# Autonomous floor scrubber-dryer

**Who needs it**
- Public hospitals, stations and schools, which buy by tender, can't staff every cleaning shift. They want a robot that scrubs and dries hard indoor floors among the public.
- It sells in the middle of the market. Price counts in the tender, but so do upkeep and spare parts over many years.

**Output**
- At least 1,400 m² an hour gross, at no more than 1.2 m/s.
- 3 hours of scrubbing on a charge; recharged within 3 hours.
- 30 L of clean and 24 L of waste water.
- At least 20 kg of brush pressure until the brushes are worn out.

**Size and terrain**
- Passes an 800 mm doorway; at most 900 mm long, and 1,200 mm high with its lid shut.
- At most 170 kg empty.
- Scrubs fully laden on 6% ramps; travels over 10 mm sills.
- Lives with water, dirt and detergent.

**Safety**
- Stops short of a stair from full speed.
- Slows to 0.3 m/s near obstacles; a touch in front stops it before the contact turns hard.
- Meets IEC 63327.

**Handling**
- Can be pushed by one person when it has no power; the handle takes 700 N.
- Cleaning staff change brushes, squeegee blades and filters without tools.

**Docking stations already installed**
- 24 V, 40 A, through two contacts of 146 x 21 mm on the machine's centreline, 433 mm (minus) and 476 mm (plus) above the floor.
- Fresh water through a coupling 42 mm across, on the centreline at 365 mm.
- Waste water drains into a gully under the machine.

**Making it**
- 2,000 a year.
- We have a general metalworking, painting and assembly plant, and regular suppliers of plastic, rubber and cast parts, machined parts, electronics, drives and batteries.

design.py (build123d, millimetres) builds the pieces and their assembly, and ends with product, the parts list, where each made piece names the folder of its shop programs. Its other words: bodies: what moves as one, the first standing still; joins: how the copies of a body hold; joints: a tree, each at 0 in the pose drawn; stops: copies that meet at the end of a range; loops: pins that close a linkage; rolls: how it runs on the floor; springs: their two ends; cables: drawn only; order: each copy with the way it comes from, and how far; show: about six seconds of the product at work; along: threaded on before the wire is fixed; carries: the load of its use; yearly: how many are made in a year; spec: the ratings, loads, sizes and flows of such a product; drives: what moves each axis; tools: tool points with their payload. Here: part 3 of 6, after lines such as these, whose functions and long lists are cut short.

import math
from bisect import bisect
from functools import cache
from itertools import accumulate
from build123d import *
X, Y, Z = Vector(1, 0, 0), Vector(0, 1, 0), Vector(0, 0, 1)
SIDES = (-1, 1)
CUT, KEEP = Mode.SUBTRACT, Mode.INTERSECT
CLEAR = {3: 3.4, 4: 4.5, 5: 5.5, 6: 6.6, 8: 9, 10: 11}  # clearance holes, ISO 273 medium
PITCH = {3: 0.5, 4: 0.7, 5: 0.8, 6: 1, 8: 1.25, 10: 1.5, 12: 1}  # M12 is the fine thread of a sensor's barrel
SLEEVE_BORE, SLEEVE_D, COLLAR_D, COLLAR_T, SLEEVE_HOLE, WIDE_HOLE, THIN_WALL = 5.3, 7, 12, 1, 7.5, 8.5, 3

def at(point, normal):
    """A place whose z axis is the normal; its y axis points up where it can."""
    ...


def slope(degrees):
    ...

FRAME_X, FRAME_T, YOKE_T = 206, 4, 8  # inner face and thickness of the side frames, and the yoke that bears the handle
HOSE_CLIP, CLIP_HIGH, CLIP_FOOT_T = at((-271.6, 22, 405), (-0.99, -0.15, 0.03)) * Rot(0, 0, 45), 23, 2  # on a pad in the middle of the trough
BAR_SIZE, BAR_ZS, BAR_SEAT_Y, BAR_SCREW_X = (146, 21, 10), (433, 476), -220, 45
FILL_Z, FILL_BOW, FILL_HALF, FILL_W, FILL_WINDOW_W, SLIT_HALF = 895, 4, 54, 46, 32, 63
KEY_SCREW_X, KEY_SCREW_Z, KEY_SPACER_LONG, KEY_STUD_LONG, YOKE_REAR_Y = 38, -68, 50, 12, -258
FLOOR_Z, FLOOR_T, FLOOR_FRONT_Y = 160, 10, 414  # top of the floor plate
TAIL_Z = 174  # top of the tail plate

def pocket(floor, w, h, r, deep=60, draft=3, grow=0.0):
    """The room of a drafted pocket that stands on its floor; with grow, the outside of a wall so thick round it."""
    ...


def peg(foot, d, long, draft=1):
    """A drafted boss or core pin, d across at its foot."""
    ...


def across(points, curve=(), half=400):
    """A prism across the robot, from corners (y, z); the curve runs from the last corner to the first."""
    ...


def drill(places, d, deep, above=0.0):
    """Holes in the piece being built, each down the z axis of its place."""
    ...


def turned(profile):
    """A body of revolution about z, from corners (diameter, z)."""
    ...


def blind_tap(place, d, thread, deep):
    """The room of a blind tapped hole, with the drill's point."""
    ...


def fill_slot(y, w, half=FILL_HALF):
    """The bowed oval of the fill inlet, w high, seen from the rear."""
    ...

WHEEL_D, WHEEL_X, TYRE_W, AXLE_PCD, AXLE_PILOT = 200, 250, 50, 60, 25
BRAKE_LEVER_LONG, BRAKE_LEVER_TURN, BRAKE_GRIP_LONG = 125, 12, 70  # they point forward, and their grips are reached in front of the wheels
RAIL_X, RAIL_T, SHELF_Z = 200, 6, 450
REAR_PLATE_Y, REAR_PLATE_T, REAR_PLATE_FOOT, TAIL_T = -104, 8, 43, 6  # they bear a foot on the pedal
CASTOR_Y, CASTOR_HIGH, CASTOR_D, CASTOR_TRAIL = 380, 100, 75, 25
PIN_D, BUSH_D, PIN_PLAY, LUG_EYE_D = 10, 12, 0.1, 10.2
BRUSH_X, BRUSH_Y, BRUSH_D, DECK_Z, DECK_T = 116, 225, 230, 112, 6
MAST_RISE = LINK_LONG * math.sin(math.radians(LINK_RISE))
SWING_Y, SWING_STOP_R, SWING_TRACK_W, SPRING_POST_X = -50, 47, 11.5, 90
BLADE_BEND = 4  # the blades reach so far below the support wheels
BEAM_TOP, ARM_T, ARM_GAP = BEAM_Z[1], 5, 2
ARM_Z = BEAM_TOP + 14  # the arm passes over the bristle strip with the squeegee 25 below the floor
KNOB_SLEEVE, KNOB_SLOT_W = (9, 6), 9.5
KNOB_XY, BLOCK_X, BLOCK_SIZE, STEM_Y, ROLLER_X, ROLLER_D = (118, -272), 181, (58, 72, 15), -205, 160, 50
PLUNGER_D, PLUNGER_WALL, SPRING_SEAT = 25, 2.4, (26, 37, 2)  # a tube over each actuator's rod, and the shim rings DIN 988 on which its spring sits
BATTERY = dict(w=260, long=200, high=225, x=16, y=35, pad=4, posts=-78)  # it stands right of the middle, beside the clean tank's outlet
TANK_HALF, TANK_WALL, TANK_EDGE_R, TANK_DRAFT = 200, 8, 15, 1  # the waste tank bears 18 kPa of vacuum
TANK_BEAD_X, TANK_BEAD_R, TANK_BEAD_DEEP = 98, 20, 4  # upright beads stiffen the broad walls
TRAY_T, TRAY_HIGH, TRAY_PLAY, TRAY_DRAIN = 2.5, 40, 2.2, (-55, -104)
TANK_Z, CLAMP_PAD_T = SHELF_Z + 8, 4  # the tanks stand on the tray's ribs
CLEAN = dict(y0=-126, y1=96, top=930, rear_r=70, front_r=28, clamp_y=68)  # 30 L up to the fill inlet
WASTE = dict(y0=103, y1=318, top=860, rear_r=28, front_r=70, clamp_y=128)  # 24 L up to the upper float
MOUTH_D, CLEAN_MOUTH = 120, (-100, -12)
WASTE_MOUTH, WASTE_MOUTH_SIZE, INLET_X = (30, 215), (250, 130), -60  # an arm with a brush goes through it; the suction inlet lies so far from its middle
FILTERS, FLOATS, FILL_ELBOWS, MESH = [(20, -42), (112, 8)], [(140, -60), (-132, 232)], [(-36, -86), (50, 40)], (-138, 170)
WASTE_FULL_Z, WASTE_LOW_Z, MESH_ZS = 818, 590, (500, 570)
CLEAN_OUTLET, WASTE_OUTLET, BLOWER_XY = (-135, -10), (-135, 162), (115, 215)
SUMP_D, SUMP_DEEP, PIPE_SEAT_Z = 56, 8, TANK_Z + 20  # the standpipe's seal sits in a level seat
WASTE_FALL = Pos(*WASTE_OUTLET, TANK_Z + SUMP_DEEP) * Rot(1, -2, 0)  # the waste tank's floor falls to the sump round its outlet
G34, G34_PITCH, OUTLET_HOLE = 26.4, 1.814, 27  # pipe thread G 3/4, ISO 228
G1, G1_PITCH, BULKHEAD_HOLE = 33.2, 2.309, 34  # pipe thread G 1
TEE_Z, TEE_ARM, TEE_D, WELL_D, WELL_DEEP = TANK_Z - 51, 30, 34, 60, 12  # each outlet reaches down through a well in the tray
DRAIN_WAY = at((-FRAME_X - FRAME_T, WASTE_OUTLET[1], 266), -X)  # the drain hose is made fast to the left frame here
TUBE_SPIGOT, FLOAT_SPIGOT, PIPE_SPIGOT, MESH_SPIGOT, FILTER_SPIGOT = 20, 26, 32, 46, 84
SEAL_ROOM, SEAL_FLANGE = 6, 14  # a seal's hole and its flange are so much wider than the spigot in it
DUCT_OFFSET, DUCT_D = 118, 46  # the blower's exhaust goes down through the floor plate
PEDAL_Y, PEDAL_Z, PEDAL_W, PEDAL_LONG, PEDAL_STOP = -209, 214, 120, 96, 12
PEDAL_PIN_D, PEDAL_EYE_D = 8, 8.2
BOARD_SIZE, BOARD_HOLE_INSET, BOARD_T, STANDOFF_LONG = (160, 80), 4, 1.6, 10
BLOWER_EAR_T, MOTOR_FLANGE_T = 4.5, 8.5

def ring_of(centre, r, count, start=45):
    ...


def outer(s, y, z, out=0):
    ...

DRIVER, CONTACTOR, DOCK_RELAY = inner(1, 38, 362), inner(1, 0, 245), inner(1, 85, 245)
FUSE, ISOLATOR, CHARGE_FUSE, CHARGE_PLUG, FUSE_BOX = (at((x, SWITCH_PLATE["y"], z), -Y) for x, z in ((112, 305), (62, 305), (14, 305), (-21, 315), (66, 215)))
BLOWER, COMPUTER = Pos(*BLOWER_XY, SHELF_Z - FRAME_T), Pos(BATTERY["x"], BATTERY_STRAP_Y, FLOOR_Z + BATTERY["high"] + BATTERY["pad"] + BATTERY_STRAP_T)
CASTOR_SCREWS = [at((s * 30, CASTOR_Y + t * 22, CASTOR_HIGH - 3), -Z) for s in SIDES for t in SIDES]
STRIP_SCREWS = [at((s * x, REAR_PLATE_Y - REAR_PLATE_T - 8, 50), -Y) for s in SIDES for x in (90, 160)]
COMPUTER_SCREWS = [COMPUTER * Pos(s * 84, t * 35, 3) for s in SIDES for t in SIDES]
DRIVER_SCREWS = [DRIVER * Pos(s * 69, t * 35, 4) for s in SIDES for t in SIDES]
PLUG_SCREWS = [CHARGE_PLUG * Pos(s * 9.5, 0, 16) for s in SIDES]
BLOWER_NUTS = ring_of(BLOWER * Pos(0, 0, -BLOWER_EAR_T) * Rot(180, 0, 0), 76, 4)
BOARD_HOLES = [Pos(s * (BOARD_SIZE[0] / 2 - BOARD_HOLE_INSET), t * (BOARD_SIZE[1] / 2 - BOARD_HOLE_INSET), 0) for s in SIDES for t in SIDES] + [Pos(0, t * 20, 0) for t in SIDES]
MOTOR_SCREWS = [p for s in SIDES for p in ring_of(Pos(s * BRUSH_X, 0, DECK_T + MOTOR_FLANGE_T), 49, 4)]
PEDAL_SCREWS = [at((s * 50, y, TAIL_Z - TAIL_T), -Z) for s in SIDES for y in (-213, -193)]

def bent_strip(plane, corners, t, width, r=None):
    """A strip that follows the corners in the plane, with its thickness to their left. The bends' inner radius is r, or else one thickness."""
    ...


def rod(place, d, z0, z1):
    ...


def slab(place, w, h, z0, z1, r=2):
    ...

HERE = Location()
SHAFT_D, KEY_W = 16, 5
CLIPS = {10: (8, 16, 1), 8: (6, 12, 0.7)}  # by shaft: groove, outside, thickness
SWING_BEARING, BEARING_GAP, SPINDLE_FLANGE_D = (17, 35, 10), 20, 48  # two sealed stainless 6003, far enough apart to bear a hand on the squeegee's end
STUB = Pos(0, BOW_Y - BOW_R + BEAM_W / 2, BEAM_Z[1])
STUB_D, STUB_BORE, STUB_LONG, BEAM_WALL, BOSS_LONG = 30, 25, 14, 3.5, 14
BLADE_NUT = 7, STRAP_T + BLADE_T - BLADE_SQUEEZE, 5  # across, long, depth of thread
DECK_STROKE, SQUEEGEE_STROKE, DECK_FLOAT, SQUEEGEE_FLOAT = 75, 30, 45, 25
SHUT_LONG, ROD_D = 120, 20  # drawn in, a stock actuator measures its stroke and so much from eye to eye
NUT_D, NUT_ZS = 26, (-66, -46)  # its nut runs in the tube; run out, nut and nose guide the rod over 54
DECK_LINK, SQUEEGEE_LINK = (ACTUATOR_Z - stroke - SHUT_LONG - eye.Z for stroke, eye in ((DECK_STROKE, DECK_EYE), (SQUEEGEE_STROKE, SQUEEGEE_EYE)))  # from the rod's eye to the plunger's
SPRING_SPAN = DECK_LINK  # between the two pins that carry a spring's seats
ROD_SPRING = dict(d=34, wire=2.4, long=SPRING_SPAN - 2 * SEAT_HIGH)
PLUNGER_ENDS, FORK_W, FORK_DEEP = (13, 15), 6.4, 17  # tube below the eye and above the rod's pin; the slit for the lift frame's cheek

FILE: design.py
def plunger(link, travel):
    """A tube that slides on an actuator's rod; the rod's pin runs in its slot. Its lower eye is the origin."""
    with BuildPart() as tube:
        with BuildSketch(Plane.XY.offset(-PLUNGER_ENDS[0])):
            Circle(PLUNGER_D / 2)
            Circle(PLUNGER_D / 2 - PLUNGER_WALL, mode=CUT)
        extrude(amount=link + sum(PLUNGER_ENDS))
        with BuildSketch(Plane.YZ):
            with Locations((0, link - travel / 2)):
                SlotOverall(travel + PIN_D, LUG_EYE_D, rotation=90)
            Circle(PIN_D / 2)
        extrude(amount=PLUNGER_D, both=True, mode=CUT)
    return tube.part


def make_deck_plunger():
    return plunger(DECK_LINK, DECK_FLOAT)


def make_squeegee_plunger():
    with BuildPart() as tube:
        add(plunger(SQUEEGEE_LINK, SQUEEGEE_FLOAT))
        drill([at((PLUNGER_D / 2, 0, SQUEEGEE_LINK - SPRING_SPAN), X)], PIN_D, PLUNGER_D)
        with BuildSketch(Plane.XZ):
            SlotCenterToCenter(2 * FORK_DEEP, FORK_W, rotation=90)
        extrude(amount=PLUNGER_D, both=True, mode=CUT)
    return tube.part


# ---------------------------------------------------------------- pedal and docking fittings
PEDAL_PINS = [at((PEDAL_W / 2 + 0.5 + FRAME_T, PEDAL_Y + d, PEDAL_Z + d), X) for d in (0, PEDAL_STOP)]


def make_pedal():
    half, face, edge = PEDAL_W / 2, PEDAL_Y - 17, PEDAL_Y + PEDAL_STOP - 4
    with BuildPart() as pedal:
        add(bent_strip(Plane.XY.offset(PEDAL_Z - 17 + PEDAL_LONG / 2), [(-half, edge), (-half, face), (half, face), (half, edge)], 3, PEDAL_LONG))
        drill(PEDAL_PINS[:1], PEDAL_EYE_D, PEDAL_W + 10)
    return pedal.part


def make_pedal_bracket():
    half, top = PEDAL_W / 2 + 0.5 + FRAME_T, PEDAL_Z + PEDAL_STOP + 10
    with BuildPart() as bracket:
        add(bent_strip(Plane(at((0, -203, 0), -Y)), [(-half, top), (-half, TAIL_Z), (half, TAIL_Z), (half, top)], FRAME_T, 34))
        drill(PEDAL_PINS, PEDAL_EYE_D, 2 * half)
        drill(PEDAL_SCREWS, 4, 11)
    return bracket.part


BAR_CORNER = 4
BAR_TAPS = [(at((s * BAR_SCREW_X, 0, 0), -Z), 4, 6.2, 7.4) for s in SIDES]


def make_charging_bar():
    with BuildPart() as bar:
        with BuildSketch():
            RectangleRounded(*BAR_SIZE[:2], BAR_CORNER)
        extrude(amount=BAR_SIZE[2])
        add([blind_tap(*tap) for tap in BAR_TAPS], mode=CUT)
    return bar.part


PORT_BORE, PORT_SHANK = 12, 28
PORT_PROFILE = [(PORT_BORE, -PORT_SHANK), (18.5, -PORT_SHANK), (20, 0.75 - PORT_SHANK), (20, 0), (42, 0), (42, 2), (28, 18), (20, 18), (20, 33), (18, 34), (PORT_BORE, 34)]  # M20 x 1.5 behind the panel


def make_water_port():
    return turned(PORT_PROFILE)


# ---------------------------------------------------------------- tanks
def tank_body(tank, inset=0):
    def outline(z):
        lean = (z - TANK_Z) * slope(TANK_DRAFT) + inset
        rear, front = tank["y0"] + lean, tank["y1"] - (inset if tank is CLEAN else lean)  # the clean tank lies on its plumb front wall when the inlet is cut
        with BuildSketch(Plane.XY.offset(z)) as ring:
            with Locations((0, (rear + front) / 2)):
                Rectangle(2 * (TANK_HALF - lean), front - rear)
            fillet(ring.vertices().group_by(Axis.Y)[0], tank["rear_r"] - lean)
            fillet(ring.vertices().group_by(Axis.Y)[-1], tank["front_r"] - lean)
            beads = [(s * TANK_BEAD_X, y) for s in SIDES for y in (rear - lean - TANK_BEAD_R + TANK_BEAD_DEEP, front + lean + TANK_BEAD_R - TANK_BEAD_DEEP)]
            with Locations(*beads):
                Circle(TANK_BEAD_R + lean, mode=CUT)
            fillet([v for v in ring.vertices() if abs(abs(v.X) - TANK_BEAD_X) < 28], 36 - lean)
        return ring.sketch

    def dish(xy, z, d, way):
        """A level spot in the floor, whose side slopes at 30 degrees."""
        d -= way * inset / 2
        return Pos(*xy, z + inset) * turned([(0, 0), (d, 0), (d + 38, way * 11), (0, way * 11)])

    with BuildPart() as body:
        loft([outline(TANK_Z + inset), outline(tank["top"] - inset)], ruled=True)
        if tank is WASTE:
            split(bisect_by=Plane(WASTE_FALL).offset(inset))
        ends = body.faces().sort_by(Axis.Z)
        fillet(ends[0].edges() + ends[-1].edges(), TANK_EDGE_R - inset)
        if tank is WASTE:
            add(dish(WASTE_OUTLET, TANK_Z, SUMP_D, 1))
            add(dish(BLOWER_XY, PIPE_SEAT_Z, SUMP_D, -1), mode=CUT)
    return body.part


def sealed(*spigots):
    """The openings (place, diameter) for spigots in their seals."""
    return [(xy, d + SEAL_ROOM) for d, *places in spigots for xy in places]


OUTLETS = [CLEAN_OUTLET, WASTE_OUTLET]
CLEAN_TOP = [(CLEAN_MOUTH, MOUTH_D), *sealed((FILTER_SPIGOT, *FILTERS), (FLOAT_SPIGOT, FLOATS[0]), (TUBE_SPIGOT, *FILL_ELBOWS))]
WASTE_TOP = sealed((MESH_SPIGOT, MESH), (FLOAT_SPIGOT, FLOATS[1]))
CLEAN_FLOOR = [(CLEAN_OUTLET, OUTLET_HOLE, TANK_Z)]  # place, diameter, height of the underside
WASTE_FLOOR = [(WASTE_OUTLET, OUTLET_HOLE, TANK_Z), (BLOWER_XY, PIPE_SPIGOT + SEAL_ROOM, PIPE_SEAT_Z)]
TRAY_FLOOR_Z, TRAY_PIPE_HOLE = SHELF_Z + TRAY_T, PIPE_SPIGOT + 6
TRAY_POST = at((0, (CLEAN["y1"] + WASTE["y0"]) / 2, SHELF_Z + TRAY_HIGH), -Z)  # between the tanks
TRAY_PIPE = Pos(*BLOWER_XY, TRAY_FLOOR_Z)
TRAY_RIB_XS = (-180, -80, -40, 0, 40, 70, 165)


def tray_body(inset):
    out, rear, front = TRAY_PLAY + TRAY_T - inset, CLEAN["y0"], WASTE["y1"]
    return pocket(Pos(0, (rear + front) / 2, SHELF_Z + inset), 2 * (TANK_HALF + out), front - rear + 2 * out, CLEAN["rear_r"] + out, TRAY_HIGH - inset, 1)


def tray_holes():
    return [*(peg(Pos(*xy, SHELF_Z - WELL_DEEP), WELL_D, WELL_DEEP + 3) for xy in OUTLETS), peg(Pos(*TRAY_DRAIN, SHELF_Z - 20), 8.2, 23, 0.6)]


def tray_moulding():
    """Its rim and its cross ribs locate the tanks, and its wells locate it in the shelf. Boots and a grommet close it round the pipes, so that what is spilt runs out through the spout."""
    with BuildPart() as tray:
        for tank, floor in ((CLEAN, Plane.XY.offset(TANK_Z)), (WASTE, Plane(WASTE_FALL))):
            add([pocket(Pos(x, (tank["y0"] + tank["y1"]) / 2, TRAY_FLOOR_Z - 0.5), 2.2, 150, 0.8, 28, -0.6).split(floor, Keep.BOTTOM) for x in TRAY_RIB_XS])
        add(tray_body(0).cut(tray_body(TRAY_T)))
        add([pocket(at((s * 112, TRAY_POST.position.Y, SHELF_Z + TRAY_HIGH - 2), -Z), 184, 2, 0.6, TRAY_HIGH - 4, 0.6) & tray_body(1) for s in SIDES])
        add([peg(at((*xy, SHELF_Z), -Z), WELL_D + 2 * TRAY_T, WELL_DEEP, -1) for xy in OUTLETS])
        add(peg(TRAY_POST, 3.5, TRAY_HIGH - 2, 0.6))
        add(peg(at((*TRAY_DRAIN, SHELF_Z), -Z), 13, 20, -1))
        add(tray_holes(), mode=CUT)
    return tray.part


def make_drip_tray():
    with BuildPart() as tray:
        add(tray_moulding())
        drill([TRAY_PIPE], TRAY_PIPE_HOLE, TRAY_T + 1)
    return tray.part


def tank_shell(tank, top_holes, floor_holes):
    with BuildPart() as vessel:
        add(tank_body(tank))
        add(tank_body(tank, TANK_WALL), mode=CUT)
        for xy, d in top_holes:
            drill([Pos(*xy, tank["top"])], d, TANK_WALL + 1, 1)
        for xy, d, z in floor_holes:
            drill([Pos(*xy, z + TANK_WALL)], d, TANK_WALL + 1, 1)
    return vessel.part


FILL_SEAT = Pos(0, CLEAN["y0"] + (FILL_Z - TANK_Z) * slope(TANK_DRAFT), FILL_Z)


def make_clean_tank():
    with BuildPart() as tank:
        add(tank_shell(CLEAN, CLEAN_TOP, CLEAN_FLOOR))
        extrude(FILL_SEAT * Pos(0, 10, -FILL_Z) * fill_slot(0, FILL_WINDOW_W), amount=12, mode=CUT)
    return tank.part


def make_waste_tank():
    with BuildPart() as tank:
        add(tank_shell(WASTE, WASTE_TOP, WASTE_FLOOR))
        add(slab(Pos(*WASTE_MOUTH, WASTE["top"]), *WASTE_MOUTH_SIZE, -TANK_WALL - 1, 1, WASTE_MOUTH_SIZE[1] / 2), mode=CUT)
    return tank.part


def cover_profile():
    """A dished plug with a knob for the clean tank's mouth, which sits in a rubber seal."""
    plug = MOUTH_D - SEAL_ROOM
    return [(0, 11), (23.4, 11), (24.2, -12), (plug - 0.4, -12), (plug, 2), (plug + 22, 2), (plug + 21.8, 5), (plug - 6, 5), (plug - 6.4, -9), (30, -9), (29.2, 14), (0, 14)]


def make_clean_cover():
    return turned(cover_profile())


def oval(profile, straight):
    """A body of revolution, drawn out so far along x: its rim is the profile's corners (diameter, z)."""
    with BuildPart() as body:
        with BuildSketch(Plane.YZ.offset(straight / 2)) as side:
            Polygon(*((d / 2, z) for d, z in profile), align=None)
        revolve(axis=Axis((straight / 2, 0, 0), -Z), revolution_arc=180)
        extrude(side.sketch, amount=straight, dir=-X)
        add(body.part.rotate(Axis.Z, 180))
    return body.part


WASTE_PLUG, WASTE_STRAIGHT, DOME_Z = WASTE_MOUTH_SIZE[1] - SEAL_ROOM, WASTE_MOUTH_SIZE[0] - WASTE_MOUTH_SIZE[1], 12
WASTE_COVER = [(0, DOME_Z), (WASTE_PLUG - 3, DOME_Z), (WASTE_PLUG, DOME_Z - 1.5), (WASTE_PLUG + 0.2, 5), (WASTE_PLUG + 21.8, 5), (WASTE_PLUG + 22, 2), (WASTE_PLUG, 2), (WASTE_PLUG - 0.4, -12),
               (WASTE_PLUG - 6, -12), (WASTE_PLUG - 6.6, DOME_Z - 4), (0, DOME_Z - 4)]
INLET = [(STUB_BORE, -32), (STUB_D - 0.4, -32), (STUB_D + 0.4, DOME_Z - 1), (STUB_D + 0.2, DOME_Z), (STUB_D - 0.1, DOME_Z + STUB_LONG), (STUB_BORE + 1.2, DOME_Z + STUB_LONG)]


def inlet_bore():
    return Pos(INLET_X, 0, 0) * turned([(0, INLET[0][1]), INLET[0], INLET[-1], (0, INLET[-1][1])])


HEAD_PITCH = 44  # from the standpipe to the shut-off ball
CUPOLA_W, CUPOLA_Z, CUPOLA_R, CUPOLA_WALL = 52, 30, 2, 4
CUPOLA_X = BLOWER_XY[0] - HEAD_PITCH / 2 - WASTE_MOUTH[0]


def cupola(wall=0):
    """The room over the shut-off head; with a wall, its outside."""
    top, foot, w = CUPOLA_Z + wall, DOME_Z - CUPOLA_WALL - 1 + wall, CUPOLA_W + 2 * wall
    with BuildPart() as body:
        add(oval([(0, top), (w, top), (w + 2 * (top - foot) * slope(1), foot), (0, foot)], HEAD_PITCH))
        fillet(body.edges().group_by(Axis.Z)[-1], CUPOLA_R + wall)
    return Pos(CUPOLA_X, 0, 0) * body.part


def make_waste_cover():
    """A clear dome with the suction inlet, and a cupola over the shut-off head. The vacuum draws it onto its seal with 480 N."""
    with BuildPart() as cover:
        add(oval(WASTE_COVER, WASTE_STRAIGHT))
        add(cupola(CUPOLA_WALL))
        fillet(cover.edges(Select.NEW), CUPOLA_R)
        add(cupola(), mode=CUT)
        fillet(cover.edges(Select.NEW), CUPOLA_R + CUPOLA_WALL)
        add(Pos(INLET_X, 0, 0) * turned(INLET))
        add(inlet_bore(), mode=CUT)
    return cover.part


PIPE_ZS, PIPE_WALL, PIPE_RING_Z = (SHELF_Z - 22, WASTE["top"] + 5), 2, SHELF_Z - 12
PIPE_LEAD, PIPE_LEAD_ANGLE = 3, 15  # the lead-in for the blower's O-ring, ISO 3601-2


def make_standpipe():
    """It stands in the blower's inlet, and reaches up through the waste tank's floor."""
    with BuildPart() as pipe:
        with BuildSketch():
            Circle(PIPE_SPIGOT / 2)
            Circle(PIPE_SPIGOT / 2 - PIPE_WALL, mode=CUT)
        extrude(amount=PIPE_ZS[1] - PIPE_ZS[0])
        foot = pipe.faces().sort_by(Axis.Z)[0]
        chamfer(foot.outer_wire().edges(), PIPE_LEAD * slope(PIPE_LEAD_ANGLE), PIPE_LEAD, reference=foot)
    return pipe.part


# The air goes up through the cage and the seat, across the head, and down the standpipe. The ball floats up toward the seat, and the draught shuts it 8 over the full mark.
HEAD_W, HEAD_HIGH, HEAD_WALL, HEAD_CAP_T, SOCKET_LONG, CAGE_LONG = 43, 19, 2.5, 2, 18, 68
BALL_D, BALL_SEAT_D, CAGE_PIN_D, CAGE_WINDOW_W = 35, 26, 3, 18
CAGE = Pos(-HEAD_PITCH, 0, 0)
CAGE_PIN = CAGE * at((0, 0, 6 - CAGE_LONG), Y)
BALL_Z = CAGE_PIN.position.Z + (CAGE_PIN_D + BALL_D) / 2
BALL_RISE = -math.sqrt(BALL_D ** 2 - BALL_SEAT_D ** 2) / 2 - BALL_Z


def head_room():
    """The trough under the cap, and the two holes in its floor."""
    trough = pocket(Pos(-HEAD_PITCH / 2, 0, HEAD_WALL), HEAD_PITCH + HEAD_W - 2 * HEAD_WALL, HEAD_W - 2 * HEAD_WALL, HEAD_W / 2 - HEAD_WALL, HEAD_HIGH - HEAD_WALL, 1)
    return [trough, peg(CAGE, BALL_SEAT_D, HEAD_WALL + 1), peg(HERE, PIPE_SPIGOT - 2 * PIPE_WALL, HEAD_WALL + 1)]


def head_moulding():
    """Its origin is the standpipe's top. The cage is four legs round the ball."""
    down, cage_bore = at((0, 0, 0), -Z), BALL_D + 1
    with BuildPart() as head:
        add(peg(CAGE * down, cage_bore + 6, CAGE_LONG, -0.6))
        add(peg(CAGE * down, cage_bore, CAGE_LONG, 0.6), mode=CUT)
        add([pocket(CAGE * Rot(0, 0, turn) * down * Pos(0, 0, 3), 60, CAGE_WINDOW_W, 1, CAGE_LONG, 0.6) for turn in (45, 135)], mode=CUT)
        add(peg(down, PIPE_SPIGOT + 6, SOCKET_LONG, -0.6))
        add(peg(down, PIPE_SPIGOT + 0.05, SOCKET_LONG, 0.55), mode=CUT)
        add(pocket(Pos(-HEAD_PITCH / 2, 0, 0), HEAD_PITCH + HEAD_W, HEAD_W, HEAD_W / 2, HEAD_HIGH, 1))
        add(head_room(), mode=CUT)
    return head.part


def make_shutoff_head():
    with BuildPart() as head:
        add(head_moulding())
        drill([CAGE_PIN], CAGE_PIN_D, HEAD_W / 2, HEAD_W / 2)
    return head.part


def make_head_cap():
    with BuildPart() as cap:
        with BuildSketch():
            SlotCenterToCenter(HEAD_PITCH, HEAD_W + 1)
        extrude(amount=HEAD_CAP_T)
    return cap.part


def board():
    with BuildPart() as pcb:
        with BuildSketch():
            Rectangle(*BOARD_SIZE)
        extrude(amount=BOARD_T)
        drill([p * Pos(0, 0, BOARD_T) for p in BOARD_HOLES], 3.2, 2)
    return pcb.part


def make_power_board():
    return board()


def make_control_board():
    return board()


def unit(solids, hollows=()):
    with BuildPart() as piece:
        add(solids)
        if hollows:
            add(hollows, mode=CUT)
    return piece.part


def hexagon(flats, z0, z1):
    with BuildPart() as prism:
        with BuildSketch(Plane.XY.offset(z0)):
            RegularPolygon(flats / 2, 6, major_radius=False)
        extrude(amount=z1 - z0)
    return prism.part


@cache
def make_screw(name):
    """ISO 4762 cap screws, ISO 7380 button heads, ISO 10642 countersunk screws and pan-head tapping screws."""
    kind, size = name.split()
    d, long = map(float, size.lstrip("M").split("x"))
    if kind == "ISO4762":
        head = {3: 5.5, 4: 7, 5: 8.5, 6: 10, 8: 13}[d]
        crown, high, tip = [(head, 0), (head, 0.9 * d), (0.9 * head, d)], d, [(d - 1.2 * PITCH[d], -long), (d, 0.6 * PITCH[d] - long)]
    elif kind == "ISO7380":
        head, high = {3: 5.7, 4: 7.6, 5: 9.5, 6: 10.5, 8: 14}[d], 0.55 * d
        crown, tip = [(head, 0), (head, 0.15 * high), (0.9 * head, 0.4 * high), (0.65 * head, 0.8 * high), (0.5 * head, high)], [(d - 1.2 * PITCH[d], -long), (d, 0.6 * PITCH[d] - long)]
    elif kind == "ISO10642":
        sunk = 0.62 * d
        return unit(turned([(0, -long), (d - 1.2 * PITCH[d], -long), (d, 0.6 * PITCH[d] - long), (d, -sunk), (2.24 * d, 0), (0, 0)]), hexagon(0.6 * d, -0.38 * d, 0))
    else:
        high = 0.83 * d
        crown, tip = [(1.9 * d, 0), (1.9 * d, 0.48 * d), (1.24 * d, high)], [(0.2 * d, -long), (d, 0.8 * d - long)]
    return unit(turned([(0, -long), *tip, (d, 0), *crown, (0, high)]), hexagon((0.8 if kind == "ISO4762" else 0.6) * d, 0.45 * high, high))


def make_ring(bore, d, t):
    return turned([(bore, 0), (d, 0), (d, t), (bore, t)])


def make_outer_ring():
    _, d, w = SWING_BEARING
    return turned([(29.2, 0), (d, 0), (d, w), (29.2, w), (29.2, w - 0.3), (22.9, w - 0.3), (22.9, 0.3), (29.2, 0.3)])


def make_nut(d, flats, high):
    return unit(hexagon(flats, 0, high), rod(HERE, d, 0, high))


def make_lock_nut(d):
    """ISO 7040, with a nylon insert."""
    flats, body, high = {5: (8, 4.7, 6.2), 6: (10, 5.2, 7), 8: (13, 6.8, 9.2)}[d]
    return unit([hexagon(flats, 0, body), turned([(0, body), (0.94 * flats, body), (0.8 * flats, high), (0, high)])], rod(HERE, d, 0, high))


def make_pillar(long, stud):
    """A hexagon standoff with an M4 stud and an M4 hole."""
    return unit([hexagon(7, 0, long), rod(HERE, 4, -stud, 0)], rod(HERE, 4, long - 9, long))


def make_collar_sleeve(long):
    """Its collar lies on the moulding, at z = 0, and its end on the steel behind."""
    return turned([(SLEEVE_BORE, -long), (SLEEVE_D, -long), (SLEEVE_D, 0), (COLLAR_D, 0), (COLLAR_D, COLLAR_T), (SLEEVE_BORE, COLLAR_T)])


def make_key_spacer():
    """A hexagon standoff with an M4 hole, whose stud forms its own thread in the key housing's boss."""
    return unit([hexagon(7, 0, KEY_SPACER_LONG), turned([(0, 0), (4.2, 0), (4.2, 2 - KEY_STUD_LONG), (3, -KEY_STUD_LONG), (0, -KEY_STUD_LONG)])], rod(HERE, 4, KEY_SPACER_LONG - 12, KEY_SPACER_LONG))


def make_grommet(hole, t, bore=None):
    bore = bore or hole - 5
    return turned([(bore, 1.5), (hole + 3, 1.5), (hole + 3, 0), (hole + 0.4, 0), (hole + 0.4, -t), (hole + 3, -t), (hole, -t - 2), (bore, -t - 2)])


def make_edge_trim(window):
    """A rubber channel round a window of a side frame, built in place."""
    s, y, z, w, h = window
    seat = outer(s, y, z)
    return unit([slab(seat, w, h, -FRAME_T, 0, 10), *(slab(seat, w + 6, h + 6, z0, z0 + 1.5, 13) for z0 in (0, -FRAME_T - 1.5))], slab(seat, w - 3, h - 3, -7, 3, 8.5))


def make_clip(shaft):
    groove, d, t = CLIPS[shaft]
    return unit(make_ring(groove, d, t), slab(Pos(d / 2, 0, 0), d, 0.8 * groove, 0, t, 0.1))


def make_bush():
    return turned([(PIN_D + 0.05, -FRAME_T), (BUSH_D + 0.03, -FRAME_T), (BUSH_D + 0.03, 0), (18, 0), (18, 1), (PIN_D + 0.05, 1)])

AXLE_TAPS = ring_of(Rot(180, 0, 0), AXLE_PCD / 2, 4)


def make_wheel_stator():
    """Flanged axle, brake and stator of a hub motor; z runs outward from the rail."""
    return unit(turned([(10, -RAIL_T), (AXLE_PILOT - 1, -RAIL_T), (AXLE_PILOT - 0.02, 0.5 - RAIL_T), (AXLE_PILOT - 0.02, 0), (78, 0), (78, 6), (100, 6), (100, 18), (25, 18), (25, 28), (132, 28), (132, 60), (25, 60), (25, 72), (0, 72), (0, 10), (10, 10)]),
                [rod(p, 8, -14, 0) for p in AXLE_TAPS])


def make_brake_lever():
    """It turns the ramp that lifts a hub motor's brake, and stays in its detent at each end."""
    end = Pos(BRAKE_LEVER_LONG, 0, 0)
    return unit([rod(HERE, 94, 1.5, 5.9), slab(Pos(BRAKE_LEVER_LONG / 2, 0, 0), BRAKE_LEVER_LONG, 14, 1.5, 5.9), rod(end, 18, 1.5, BRAKE_GRIP_LONG)], rod(HERE, 78.1, 0, 7))


def make_drive_wheel():
    z0 = WHEEL_X - TYRE_W / 2 - RAIL_X - RAIL_T
    z1, d = z0 + TYRE_W, WHEEL_D
    tread = [p for z in (z0 + 15, z0 + 32) for p in ((d, z), (d - 5, z), (d - 5, z + 3), (d, z + 3))]
    return turned([(25.05, z0), (d - 4, z0), (d, z0 + 2), *tread, (d, z1 - 2), (d - 2, z1 - 1), (180, z1 - 1), (180, z1 + 2), (160, z1 + 2), (160, z1 + 6), (138, z1 + 10), (60, z1 + 10), (56, z1 + 8), (0, z1 + 8),
                   (0, 72.1), (25.05, 72.1), (25.05, 60.1), (134, 60.1), (134, 27.9), (25.05, 27.9)])


CASTOR, CASTOR_AXLE = Pos(0, CASTOR_Y, 0), at((0, -CASTOR_TRAIL, CASTOR_D / 2), X)


def make_castor_plate():
    top = CASTOR_HIGH
    return unit([slab(HERE, 78, 62, top - 3, top, 6), turned([(0, top - 3), (44, top - 3), (44, top - 9), (12, top - 9), (12, top - 15), (22, top - 15), (22, top - 18), (0, top - 18)])],
                [rod(CASTOR.inverse() * p, CLEAR[6], -4, 1) for p in CASTOR_SCREWS])


def make_castor_fork():
    top = CASTOR_HIGH - 9.1
    leg = across([(-19, top - 2), (14, top - 2), (-15, 29), (-35, 29), (-35, 46)], half=16.5).cut(Solid.make_box(27, 100, 100, Plane((-13.5, -50, 0))))
    return unit([rod(HERE, 50, top - 5.8, top), leg, rod(CASTOR_AXLE, 10, -18, 18)], rod(HERE, 12.05, 80, top))


def make_roller(d, w):
    return turned([(10.05, -w / 2), (d - 6, -w / 2), (d, 3 - w / 2), (d, w / 2 - 3), (d - 6, w / 2), (10.05, w / 2)])


def make_bristle_strip():
    """A straight strip brush on an aluminium holder, built in place behind the rear plate."""
    y, half = REAR_PLATE_Y - REAR_PLATE_T - 4, 250
    with BuildPart() as strip:
        with BuildSketch(Plane.XY.offset(0.5)):
            with Locations((0, y)):
                Rectangle(2 * half - 4, 1.5)
                with GridLocations(5.2, 0, 96, 1):
                    Circle(2.1)
        extrude(amount=45)
        add(slab(Pos(0, y, 0), 2 * half, 8, 45, 54.5, 0.5))
        drill(STRIP_SCREWS, CLEAR[4], 9)
    return strip.part


def make_brush_motor():
    t = DECK_T
    return unit(turned([(22.05, 0), (50, 0), (50, t), (112, t), (112, t + MOTOR_FLANGE_T), (84, t + MOTOR_FLANGE_T), (84, t + 64), (76, t + 66), (76, t + 168), (66, t + 176), (0, t + 176), (0, 36.1), (30.1, 36.1), (30.1, 19.9), (22.05, 19.9)]),
                [rod(Pos(-BRUSH_X, 0, 0) * p, CLEAR[5], -9, 1) for p in MOTOR_SCREWS[4:]])


def make_brush_shaft():
    return unit(turned([(8, -33.5), (SHAFT_D - 0.02, -33.5), (SHAFT_D - 0.02, -4), (22, -4), (22, 20), (30, 20), (30, 36), (0, 36), (0, -15), (8, -15)]), make_shaft_key())


def make_shaft_key():
    return unit(slab(at((SHAFT_D / 2 - 3, 0, -18), X), KEY_W - 0.02, 20, 0, KEY_W, 2.5))


BRUSH_SOCKETS = ring_of(Pos(0, 0, -14), 30, 6, 0)  # the deck is lowered onto a brush, and the hub's dowels find two of these as it starts to turn
KEEPER = turned([(44, -26), (80, -26), (80, -24), (44, -24)])
BRUSH_FOOT = 2 * MAST_RISE - DECK_Z  # the bristles meet the floor when the deck is down


def make_brush():
    """The water falls into an undercut gutter in its back, and is thrown down through the holes at the gutter's outer wall."""
    with BuildPart() as brush:
        add(turned([(43.6, -24), (170, -24), (BRUSH_D - 8, -30), (BRUSH_D - 8, -42), (40.4, -42), (40.4, -28)]))
        with BuildSketch(Plane.XY.offset(-42)):
            with PolarLocations(BRUSH_D / 2 - 29, 36):
                SlotOverall(58, 8)
        extrude(amount=BRUSH_FOOT + 42)
        add(KEEPER, mode=CUT)
        add(turned([(116, -23), (156, -23), (166, -36), (122, -36)]), mode=CUT)
        drill(ring_of(Pos(0, 0, -35), 79.5, 18, 5), 5.6, 7)
        drill(BRUSH_SOCKETS, 9, 22)
    return brush.part


def make_keeper():
    return unit(KEEPER, [rod(p, 9, -14, 0) for p in BRUSH_SOCKETS])


def make_actuator(stroke):
    """Case, gearbox and motor of a linear actuator that hangs from its rear eye."""
    end = 20 - stroke - SHUT_LONG
    return unit([rod(at((0, 0, 0), X), 22, -10, 10), slab(HERE, 20, 18, -18, 0), slab(Pos(0, 20, 0), 40, 80, -44, -17, 19), rod(HERE, 34, end, -44), rod(Pos(0, 40, 0), 36, -108, -44)],
                [rod(at((0, 0, 0), X), PIN_D, -11, 11), rod(HERE, NUT_D + 0.1, NUT_ZS[0] - stroke, NUT_ZS[1]), rod(HERE, ROD_D + 0.1, end - 1, -60)])


def make_actuator_rod(stroke):
    eye = -stroke - SHUT_LONG
    return unit([rod(HERE, NUT_D, *NUT_ZS), rod(HERE, ROD_D, eye - 11, NUT_ZS[0])], rod(at((0, 0, eye), X), PIN_D, -11, 11))


def make_rod_spring():
    return make_ring(ROD_SPRING["d"] - 2 * ROD_SPRING["wire"], ROD_SPRING["d"], ROD_SPRING["long"])


ROLLER_Z, STEM_ROOT, STEM_TOP = ROLLER_D / 2 + BLADE_BEND, 46, 94


def make_roller_stem():
    """An M10 stem with a stub axle, which points to -x. A thin nut under the block sets its height, and the knob locks it."""
    axle, reach = at((0, 0, ROLLER_Z), -X), BLOCK_X - ROLLER_X
    return unit([rod(HERE, 10, STEM_ROOT, STEM_TOP), slab(HERE, 20, 16, ROLLER_Z - 9, STEM_ROOT), rod(axle, 10, 0, reach + 11), rod(axle, 16, reach + 10.2, reach + 13)])


SPRING_ZS, SPRING_WIRE = (ARM_Z - 9.8, ARM_Z - 8.2), 1.4


def make_centring_spring():
    """From the stop's shank along x to a post."""
    r = 6 - SPRING_WIRE / 2
    near = r - SPRING_WIRE / 2 - 3
    eyes = [Solid.make_torus(r, SPRING_WIRE / 2, Plane((x, 0, 0))) for x in (near, SPRING_POST_X - near)]
    return unit([at((7, 0, 0), X) * turned([(0, 0), (12, 0), (12, SPRING_POST_X - 14), (0, SPRING_POST_X - 14)]), *eyes], rod(at((0, 0, 0), X), 12 - 2 * SPRING_WIRE, 8.4, SPRING_POST_X - 8.4))


def star(d, z0, z1):
    with BuildPart() as grip:
        with BuildSketch(Plane.XY.offset(z0)) as outline:
            Circle(d / 2)
            with PolarLocations(0.56 * d, 4, 45):
                Circle(0.27 * d, mode=CUT)
            fillet(outline.vertices(), 1.5)
        extrude(amount=z1 - z0)
    return grip.part


def make_star_knob():
    return unit([rod(HERE, 6, -16, 0), rod(HERE, 14, 0, 7), star(36, 6, 14)])


def make_disc_spring():
    """DIN 2093 B 18, as it lies pressed under a star knob."""
    low = ARM_T - KNOB_SLEEVE[1]
    return turned([(9.2, 0), (9.2, -0.7), (17, low), (18, low), (18, low + 0.7), (10.2, 0)])


def make_blade_nut():
    """It lies flush in the rear strap, and the rear blade hangs on its barrel."""
    d, long, deep = BLADE_NUT
    return unit(rod(HERE, d, -long, 0), rod(HERE, 4, -long - 1, deep - long))


def make_blade_screw():
    return turned([(0, -45), (3.2, -45), (4, -44.6), (4, 0), (8, 0), (8, 6), (16, 6), (16, 9.5), (0, 9.5)])


def make_lock_knob():
    return unit([rod(HERE, 16, 0, 6), rod(HERE, 28, 5, 16), star(36, 15, 24)], rod(HERE, 10, 0, 24))


def make_shoulder_screw(long):
    """Its shoulder ends on z = 0, and its M8 thread points up."""
    return unit(turned([(0, 16), (8, 16), (8, 0), (10, 0), (10, -long), (16, -long), (16, -long - 7), (0, -long - 7)]), hexagon(5, -long - 7, -long - 3))


ELBOW_R, ELBOW_TURN, ELBOW_BORE, HOSE_D = 20, 85, 28.4, 35  # the elbow is stretched onto its stubs
ELBOW_MOUTH = Pos(ELBOW_R, 0, STUB_LONG) * Rot(0, ELBOW_TURN, 0) * Pos(-ELBOW_R, 0, 0)
SQUEEGEE_ELBOW, TANK_ELBOW = STUB * Rot(0, 0, 35), Pos(*WASTE_MOUTH, WASTE["top"] + DOME_Z) * Pos(INLET_X, 0, 0) * Rot(0, 0, -40)


def make_elbow():
    with BuildPart() as elbow:
        with BuildSketch(Plane.XY.offset(STUB_LONG)):
            Circle(18)
            Circle(14, mode=CUT)
        revolve(axis=Axis((ELBOW_R, 0, STUB_LONG), Y), revolution_arc=ELBOW_TURN)
        add(make_ring(ELBOW_BORE, 36, STUB_LONG))
        add(ELBOW_MOUTH * make_ring(ELBOW_BORE, 36, 12))
    return elbow.part


def make_suction_cuff():
    """The corrugated end of the suction hose, which shows over the squeegee."""
    ribs = [p for z in range(13, 100, 6) for p in ((STUB_D + 1, z), (HOSE_D, z + 1.5), (HOSE_D, z + 3), (STUB_D + 1, z + 4.5))]
    return turned([(27, 0), (STUB_D - 0.6, 0), (STUB_D - 0.6, 12.5), *ribs, (27, 101.5)])


DRAIN_CUFF_LONG, DRAIN_CUFF_D, TAIL_D = 30, 32, 25.4
DRAIN_PATH = [(-268, -66, 490), (-285, -24, 448), (HOSE_CLIP * Pos(0, 0, CLIP_HIGH)).position, (-299, 70, 357), (-297, 118, 309), (-277, 152, 275), (DRAIN_WAY * Pos(0, 0, DRAIN_CUFF_LONG + 6)).position]
DRAIN_CAP = at(DRAIN_PATH[0], (0.42, -0.66, 0.62))


def drain_path():
    return Edge.make_spline([Vector(p) for p in DRAIN_PATH], [-Plane(DRAIN_CAP).z_dir, X])


def make_hose_clip():
    """A springy C on a flat foot; the hose lies along its x."""
    axis = at((0, 0, CLIP_HIGH), X)
    return unit([rod(axis, 37, -7, 7), slab(HERE, 14, 16, 0, CLIP_HIGH - 14)],
                [rod(axis, HOSE_D - 1.6, -8, 8), slab(HERE, 16, 27, CLIP_HIGH, CLIP_HIGH + 20, 0.1), rod(HERE, 8.4, CLIP_FOOT_T, CLIP_HIGH), rod(HERE, CLEAR[4], 0, CLIP_FOOT_T)])


def make_drain_hose():
    """A corrugated hose with a smooth bore, and a plain cuff for its clamp."""
    path = drain_path()
    count = round(path.length / 8) * 2
    planes = [Plane(path @ (k / count), z_dir=path % (k / count), x_dir=(path % (k / count)).cross(Vector(1, 1, 0.6))) for k in range(count + 1)]
    ribs = [Wire.make_circle((30, HOSE_D - 1)[k % 2] / 2, plane) for k, plane in enumerate(planes)]
    cuff = [Wire.make_circle(d / 2, planes[-1].offset(z)) for d, z in ((DRAIN_CUFF_D, 2), (DRAIN_CUFF_D, DRAIN_CUFF_LONG), (25, DRAIN_CUFF_LONG))]
    bore = [Wire.make_circle(25 / 2, plane) for plane in planes[::-2]]
    rings = [*ribs, *cuff, *bore, ribs[0]]
    return unit(Solid(Shell([Face.make_surface_from_curves(a, b) for a, b in zip(rings, rings[1:])])))


def make_hose_clamp():
    return unit([rod(HERE, DRAIN_CUFF_D + 1, 0, 9), slab(Pos(0, DRAIN_CUFF_D / 2 + 3, 0), 22, 9, 0, 9)], rod(HERE, DRAIN_CUFF_D - 0.8, 0, 9))


TAP_PORT_D, TAP_PORT_Z = 18, 30


def make_drain_tap():
    """The fixed half of a twist tap: a tail, the ferrule that is crimped round the hose, and a hub with a port in its side"""
    hub = [(0, 41), (28, 41), (28, 18), (26, 18), (26, 15), (28, 15), (28, 11)]
    return unit(turned([*hub, (37, 11), (37, -6), (33.4, -6), (33.4, 0), (TAIL_D, 0), (TAIL_D, -6), (23, -12), (PIPE_BORE, -12), (PIPE_BORE, 39.5), (0, 39.5)]),
                rod(at((0, 0, TAP_PORT_Z), Y), TAP_PORT_D, 0, 15))


def make_drain_cap():
    """The tap's sleeve. A quarter turn brings its port, which faces the trough, over the hub's."""
    return unit(turned([(0, 44), (34, 44), (35, 43), (35, 11.1), (28.1, 11.1), (28.1, 15.1), (26.1, 15.1), (26.1, 17.9), (28.1, 17.9), (28.1, 41.1), (0, 41.1)]),
                rod(at((0, 0, TAP_PORT_Z), X), TAP_PORT_D, 0, 19))


def make_battery():
    w, long, high, y = (BATTERY[key] for key in ("w", "long", "high", "posts"))
    return unit([slab(HERE, w, long, 0, high - 4, 6), slab(HERE, w - 8, long - 8, high - 4, high, 6), *(rod(Pos(x, y, 0), 16, high, high + 12) for x in (50, 90)), slab(Pos(-38, y, 0), 52, 20, high, high + 14)])


def make_computer():
    fins = [slab(Pos(x, 0, 0), 3, 94, 34, 46, 0.5) for x in range(-66, 67, 12)]
    return unit([slab(HERE, 182, 90, 0, 3), slab(HERE, 150, 96, 0, 36, 4), *fins], [rod(COMPUTER.inverse() * p, CLEAR[3], -4, 1) for p in COMPUTER_SCREWS])


def make_driver():
    return unit([slab(HERE, 150, 96, 0, 4), slab(HERE, 124, 96, 0, 32)], [rod(DRIVER.inverse() * p, CLEAR[4], -5, 1) for p in DRIVER_SCREWS])


def switchgear(*body):
    return unit([slab(HERE, 24, 82, 0, 4, 6), *body], [rod(Pos(0, s * 34, 0), CLEAR[4], -1, 5) for s in SIDES])


FUSE_STUDS, RELAY_STUDS = [Pos(0, s * 16, 36) for s in SIDES], [Pos(s * 12, 0, 44) for s in SIDES]  # their tips


def make_contactor():
    return switchgear(rod(HERE, 46, 0, 36), *(rod(stud, 9, -8, 0) for stud in RELAY_STUDS))


def make_fuse():
    return switchgear(slab(HERE, 30, 54, 0, 26), *(rod(stud, 9, -10, 0) for stud in FUSE_STUDS))


ISOLATOR_STUDS = [Pos(s * 18, -16, 36) for s in SIDES]
# In, on its top: minus, unswitched plus, switched plus. Out, on its side: traction driver, power board, blower, logic, each with its minus.
FUSE_BOX_INS, FUSE_BOX_OUTS = [at((x, 27, 20), Y) for x in (-44, -24, 40)], [at((58, y, 18), X) for y in (19, 6, -7, -19)]


def make_isolator():
    return switchgear(slab(HERE, 56, 54, 0, 26, 6), rod(Pos(0, 6, 0), 30, 26, 32), slab(Pos(0, 6, 0), 8, 34, 32, 46), *(rod(stud, 9, -10, 0) for stud in ISOLATOR_STUDS))


def make_fuse_box():
    return switchgear(slab(HERE, 116, 54, 0, 30), slab(HERE, 104, 42, 30, 40, 4))


PLUG_SIZE, PLUG_LAP = (35, 48, 16), 15  # SB50; its two halves are alike
FIXED_POLES, FREE_POLES = ([at((s * 8, y, PLUG_SIZE[2] / 2), Y * way) for s in SIDES] for y, way in ((PLUG_SIZE[1] / 2, 1), (PLUG_LAP - 1.5 * PLUG_SIZE[1], -1)))


def plug_contacts():
    """The two sprung tongues, whose humps catch in the other half."""
    return [at((s * 8, PLUG_LAP - PLUG_SIZE[1] / 2, 0.75 * PLUG_SIZE[2]), -Y) * turned([(0, -1), (4, -1), (4, 7), (5, 9), (4, 11), (0, 11)]) for s in SIDES]


def make_fixed_plug():
    w, long, high = PLUG_SIZE
    half = unit(slab(HERE, w, long, 0, high, 1), [slab(Pos(0, -long / 2, 0), w + 2, 2 * PLUG_LAP, high / 2, high, 0.1), *(rod(CHARGE_PLUG.inverse() * p, 3.6, -high, 0) for p in PLUG_SCREWS)])
    return unit([half, *plug_contacts()])


def make_free_plug():
    w, long, high = PLUG_SIZE
    return unit(slab(Pos(0, PLUG_LAP - long, 0), w, long, 0, high, 1), [slab(HERE, w + 2, long, 0, high / 2, 0.1), *plug_contacts()])


PUMP_PORTS = [at((-56, s * 14, 32), -X) for s in SIDES]
VALVE_PORTS = [at((0, 26, 15), Y), *(at((s * 9, -26, 15), -Y) for s in SIDES)]


def make_pump():
    axis = at((0, 0, 32), X)
    return unit([slab(HERE, 106, 50, 0, 8), rod(axis, 50, -20, 58), slab(axis, 52, 52, -46, -18, 8), *(rod(port, 8, -12, 0) for port in PUMP_PORTS)], [rod(Pos(s * 45, 0, 0), 4, 0, 7) for s in SIDES])


def make_feed_valve():
    return unit([slab(HERE, 36, 30, 0, 26), rod(HERE, 26, 26, 40), *(rod(port, d, -12, 0) for port, d in zip(VALVE_PORTS, (8, 6, 6)))], [rod(Pos(s * 12, 0, 0), 4, 0, 7) for s in SIDES])


def make_nozzle():
    return unit([turned([(4, -12), (6.4, -12), (6.4, -7), (8, -6), (8, 1), (6, 1), (6, 14), (4, 14)]), hexagon(13, 0, 4)], rod(HERE, 4, -1, 5))


BLOWER_OUTLET, DUCT_BEND_R = at((0, 0, -30), Y), 26


def make_blower():
    """A two-stage blower with its silencer; it hangs under the shelf, with its inlet up."""
    ears, mouth = [slab(Rot(0, 0, a), 166, 16, -BLOWER_EAR_T, 0, 8) for a in (45, 135)], DUCT_OFFSET - DUCT_BEND_R
    groove = Pos(0, 0, PIPE_RING_Z - BLOWER.position.Z)
    return unit([turned([(0, 0), (130, 0), (130, -52), (96, -60), (84, -104), (0, -104)]), *ears, rod(BLOWER_OUTLET, 42.4, 40, mouth), rod(BLOWER_OUTLET, 43.5, mouth - 5, mouth - 2)],
                [rod(HERE, PIPE_SPIGOT + 0.2, PIPE_ZS[0] - BLOWER.position.Z, 1), rod(HERE, PIPE_SPIGOT - 4, -36, 0), rod(groove, PIPE_SPIGOT + 4, -1.7, 1.7), rod(BLOWER_OUTLET, 34, 30, mouth + 1), *(rod(BLOWER.inverse() * p, CLEAR[5], -5, 1) for p in BLOWER_NUTS)])


def make_exhaust_duct():
    """A rubber elbow with one long leg, stretched over the bead of the blower's outlet."""
    mouth, turn_z = DUCT_OFFSET - DUCT_BEND_R, BLOWER_OUTLET.position.Z - DUCT_BEND_R
    foot = FLOOR_Z - FLOOR_T - BLOWER.position.Z
    with BuildPart() as duct:
        with BuildSketch(Plane(BLOWER_OUTLET * Pos(0, 0, mouth))):
            Circle(DUCT_D / 2)
            Circle(DUCT_D / 2 - 3, mode=CUT)
        revolve(axis=Axis((0, mouth, turn_z), -X), revolution_arc=90)
        add(BLOWER_OUTLET * Pos(0, 0, mouth - 14) * make_ring(DUCT_D - 6, DUCT_D + 2, 14))
        add(Pos(0, DUCT_OFFSET, foot) * make_ring(DUCT_D - 6, DUCT_D, turn_z - foot))
    return duct.part


SEAL_LIP, SEAL_GROOVE = 2, TANK_WALL + 2  # the barb still catches behind a wall that comes a quarter thicker
SEAL_DEEP = SEAL_GROOVE + 3


def seal_profile(d):
    """A top hat with a barb behind the wall. Its bead is drawn as it comes, 3.8 thick; the spigot squeezes it to 3."""
    hole = d + SEAL_ROOM
    return [(d + 0.6, SEAL_LIP), (d + SEAL_FLANGE, SEAL_LIP), (d + SEAL_FLANGE, 0), (hole + 0.4, 0), (hole + 0.4, -SEAL_GROOVE), (hole + 2.4, -SEAL_GROOVE), (hole - 0.4, -SEAL_DEEP),
            (d + 0.6, -SEAL_DEEP), (d + 0.6, -6.5), (d - 1.2, -5), (d - 1.2, -3), (d + 0.6, -1.5)]


def make_tank_seal(d):
    return turned(seal_profile(d))


def make_oval_seal():
    return oval(seal_profile(WASTE_PLUG), WASTE_STRAIGHT)


def bung(d, flange, barb=0):
    """The profile of a fitting that is pushed down into a tank seal. Without a barb it lifts out for rinsing."""
    return [(0, 5), (flange, 5), (flange, SEAL_LIP), (d, SEAL_LIP), *([(d, -SEAL_DEEP), (d + barb, -SEAL_DEEP)] if barb else [(d, -SEAL_DEEP - 2)]), (d - 1.5, -SEAL_DEEP - 4)]


# A standard 5 inch housing: its bowl hangs in the tank's seal, and it lifts out for a change of cartridge.
CARTRIDGE_D, CARTRIDGE_LONG, FILTER_HEAD_D, FILTER_SEAT_Z = 63.5, 124, 98, 16
FILTER_PORTS = [at((0, s * 56, 21), Y * s) for s in SIDES]


def make_filter_head():
    body = turned([(0, 30), (FILTER_HEAD_D - 8, 30), (FILTER_HEAD_D, 26), (FILTER_HEAD_D, SEAL_LIP), (FILTER_SPIGOT, SEAL_LIP), (FILTER_SPIGOT, FILTER_SEAT_Z), (27.8, FILTER_SEAT_Z), (27.8, 8), (0, 8)])
    return unit([body, *(rod(port, 10, -14, 0) for port in FILTER_PORTS)])


def make_filter_bowl():
    foot = FILTER_SEAT_Z - CARTRIDGE_LONG
    return turned([(76, FILTER_SEAT_Z), (FILTER_SPIGOT, FILTER_SEAT_Z), (FILTER_SPIGOT, -SEAL_DEEP - 2), (78, foot), (66, foot - 6), (0, foot - 6), (0, foot), (70, foot)])


def make_cartridge():
    with BuildPart() as cartridge:
        with BuildSketch(Plane.XY.offset(FILTER_SEAT_Z)):
            Polygon(*(Vector(CARTRIDGE_D / 2 - 5 * (k % 2), 0).rotate(Axis.Z, k * 7.5) for k in range(48)), align=None)
            Circle(14, mode=CUT)
        extrude(amount=-CARTRIDGE_LONG)
    return cartridge.part


def make_float(full, low):
    """Its two floats switch so far under the tank's top."""
    return turned([*bung(FLOAT_SPIGOT, 34), (8, -SEAL_DEEP - 4), *(p for z in (12 - full, 12 - low) for p in ((8, z), (24, z), (24, z - 24), (8, z - 24))), (8, -low - 20), (0, -low - 20)])


def make_mesh():
    foot, top = (z - WASTE["top"] for z in MESH_ZS)
    return unit([turned([*bung(MESH_SPIGOT, 56), (14, -SEAL_DEEP - 4), (14, top), (44, top), (44, foot), (0, foot)]), rod(HERE, 18, 4, 22), rod(at((0, 0, 14), -X), 8, 0, 22)])


FILL_SPOUT = at((24, 0, 15), X)


def make_fill_elbow():
    return unit([turned([*bung(TUBE_SPIGOT, 28, 2), (0, -SEAL_DEEP - 4)]), rod(HERE, 16, 4, 22), rod(FILL_SPOUT, 12, -24, 0)])


def make_filter_bag():
    return turned([(STUB_D - 1, -20), (36, -20), (36, -34), (100, -70), (100, -230), (0, -250), (0, -249), (98, -229), (98, -71), (STUB_D - 1.3, -32)])


# Pipe fittings G 3/4, set with thread sealant. A tank outlet goes down through the floor: its flange lies on a flat gasket, and a nut draws it tight on a wall of 4 to 14.
GASKET, BACK_NUT, BULKHEAD_NUT, PIPE_BORE, THREAD_LONG = (OUTLET_HOLE, 44, 2), (G34, 36, 8), (G1, 41, 8), 20, 12
OUTLET_SEAT_Z, OUTLET_FOOT_Z = TANK_WALL + GASKET[2], TEE_Z + TEE_ARM - THREAD_LONG - TANK_Z
TEE_PORTS = {name: at(way * TEE_ARM, way) for name, way in (("up", Z), ("down", -Z), ("front", Y), ("rear", -Y))}


def make_tank_outlet():
    return turned([(PIPE_BORE, OUTLET_FOOT_Z), (G34, OUTLET_FOOT_Z), (G34, OUTLET_SEAT_Z), (GASKET[1], OUTLET_SEAT_Z), (GASKET[1] - 4, OUTLET_SEAT_Z + 3), (PIPE_BORE, OUTLET_SEAT_Z + 3)])


def make_strainer():
    return unit([make_tank_outlet(), rod(HERE, 28, OUTLET_SEAT_Z + 3, 60)])


def make_boot():
    well, neck = WELL_D + 2 * TRAY_T - 3.6, TEE_D - 2  # both ends are stretched by 6%
    return turned([(well, 7), (well + 8, 7), (well + 8, -2), (neck + 6, -7), (neck + 6, -12), (neck, -12), (neck, -5), (well, 0)])


def make_tee(*names):
    ports = [TEE_PORTS[name] for name in names]
    return unit([rod(port, TEE_D, -TEE_ARM, 0) for port in ports], [rod(port, d, -deep, 0) for port in ports for d, deep in ((G34, THREAD_LONG + 3), (PIPE_BORE, TEE_ARM))])


def barb(d, z0, z1):
    """The profile of a hose tail, from its root to its tip."""
    way = math.copysign(1, z1 - z0)
    return [(d, z0), (d, z1 - 7 * way), (d + 2, z1 - 7 * way), (d - 1.4, z1)]


def make_tail(d, long):
    """It is screwed into a tee, whose face is z = 0."""
    bore = min(d - 4, PIPE_BORE)
    return unit([turned([(bore, -THREAD_LONG), (G34, -THREAD_LONG), (G34, 1), *barb(d, 1, long), (bore, long)]), hexagon(30, 0, 7)], rod(HERE, bore, 0, 7))


def make_hose_connector():
    """A bulkhead with a tail on each side; its collar lies on the frame."""
    return turned([(PIPE_BORE, -38), *barb(TAIL_D, -14, -38)[::-1], (G1, -14), (G1, 0), (44, 0), (44, 4), *barb(TAIL_D, 4, 32), (PIPE_BORE, 32)])


DRAIN_BEND_R, DRAIN_LEGS = 35, (TEE_Z - TEE_ARM - 9 - DRAIN_WAY.position.Z, FRAME_X + FRAME_T - 15 + WASTE_OUTLET[0])
DRAIN_ELBOW = Pos(*WASTE_OUTLET, DRAIN_WAY.position.Z)


def make_drain_elbow():
    with BuildPart() as elbow:
        with BuildLine() as path:
            FilletPolyline((0, 0, DRAIN_LEGS[0]), (0, 0, 0), (-DRAIN_LEGS[1], 0, 0), radius=DRAIN_BEND_R)
        with BuildSketch(Plane.XY.offset(DRAIN_LEGS[0])):
            Circle(DRAIN_CUFF_D / 2)
            Circle(25 / 2, mode=CUT)
        sweep(path=path.line)
    return elbow.part


DOCK_DRAIN, DRAIN_MOTOR = at((0, -46, 72), -Y), at((0, 0, 32), X)
VALVE_COIL, LINK_TAIL_Z = at((0, 0, 22), X), 62


def make_drain_valve():
    """It empties the waste tank at the dock; z = 0 is the tee's face."""
    return unit([rod(HERE, G34, -THREAD_LONG, 0), rod(HERE, TEE_D, 0, 62), rod(HERE, 22, 62, 83), rod(DOCK_DRAIN, 18, -46, 0), slab(DRAIN_MOTOR, 44, 44, -60, -12, 6)], rod(HERE, PIPE_BORE, -THREAD_LONG, 20))


def make_tank_valve():
    """It lets the clean tank drain into the waste tank's outlet; z = 0 is the tee's face."""
    return unit([rod(HERE, G34, -THREAD_LONG, 0), rod(HERE, 32, 0, 42), rod(HERE, 14, 42, LINK_TAIL_Z), slab(VALVE_COIL, 30, 30, 12, 56, 6)], rod(HERE, 12, -THREAD_LONG, 14))


PORT_ELBOW_MOUTH = at((24, 0, -PORT_SHANK - 10), X)


def make_port_elbow():
    return unit([hexagon(26, -PORT_SHANK - 4, 12 - PORT_SHANK), rod(HERE, 20, -PORT_SHANK - 19, -PORT_SHANK - 4), rod(PORT_ELBOW_MOUTH, 17, -24, 0)], rod(HERE, 20, -PORT_SHANK, 12 - PORT_SHANK))
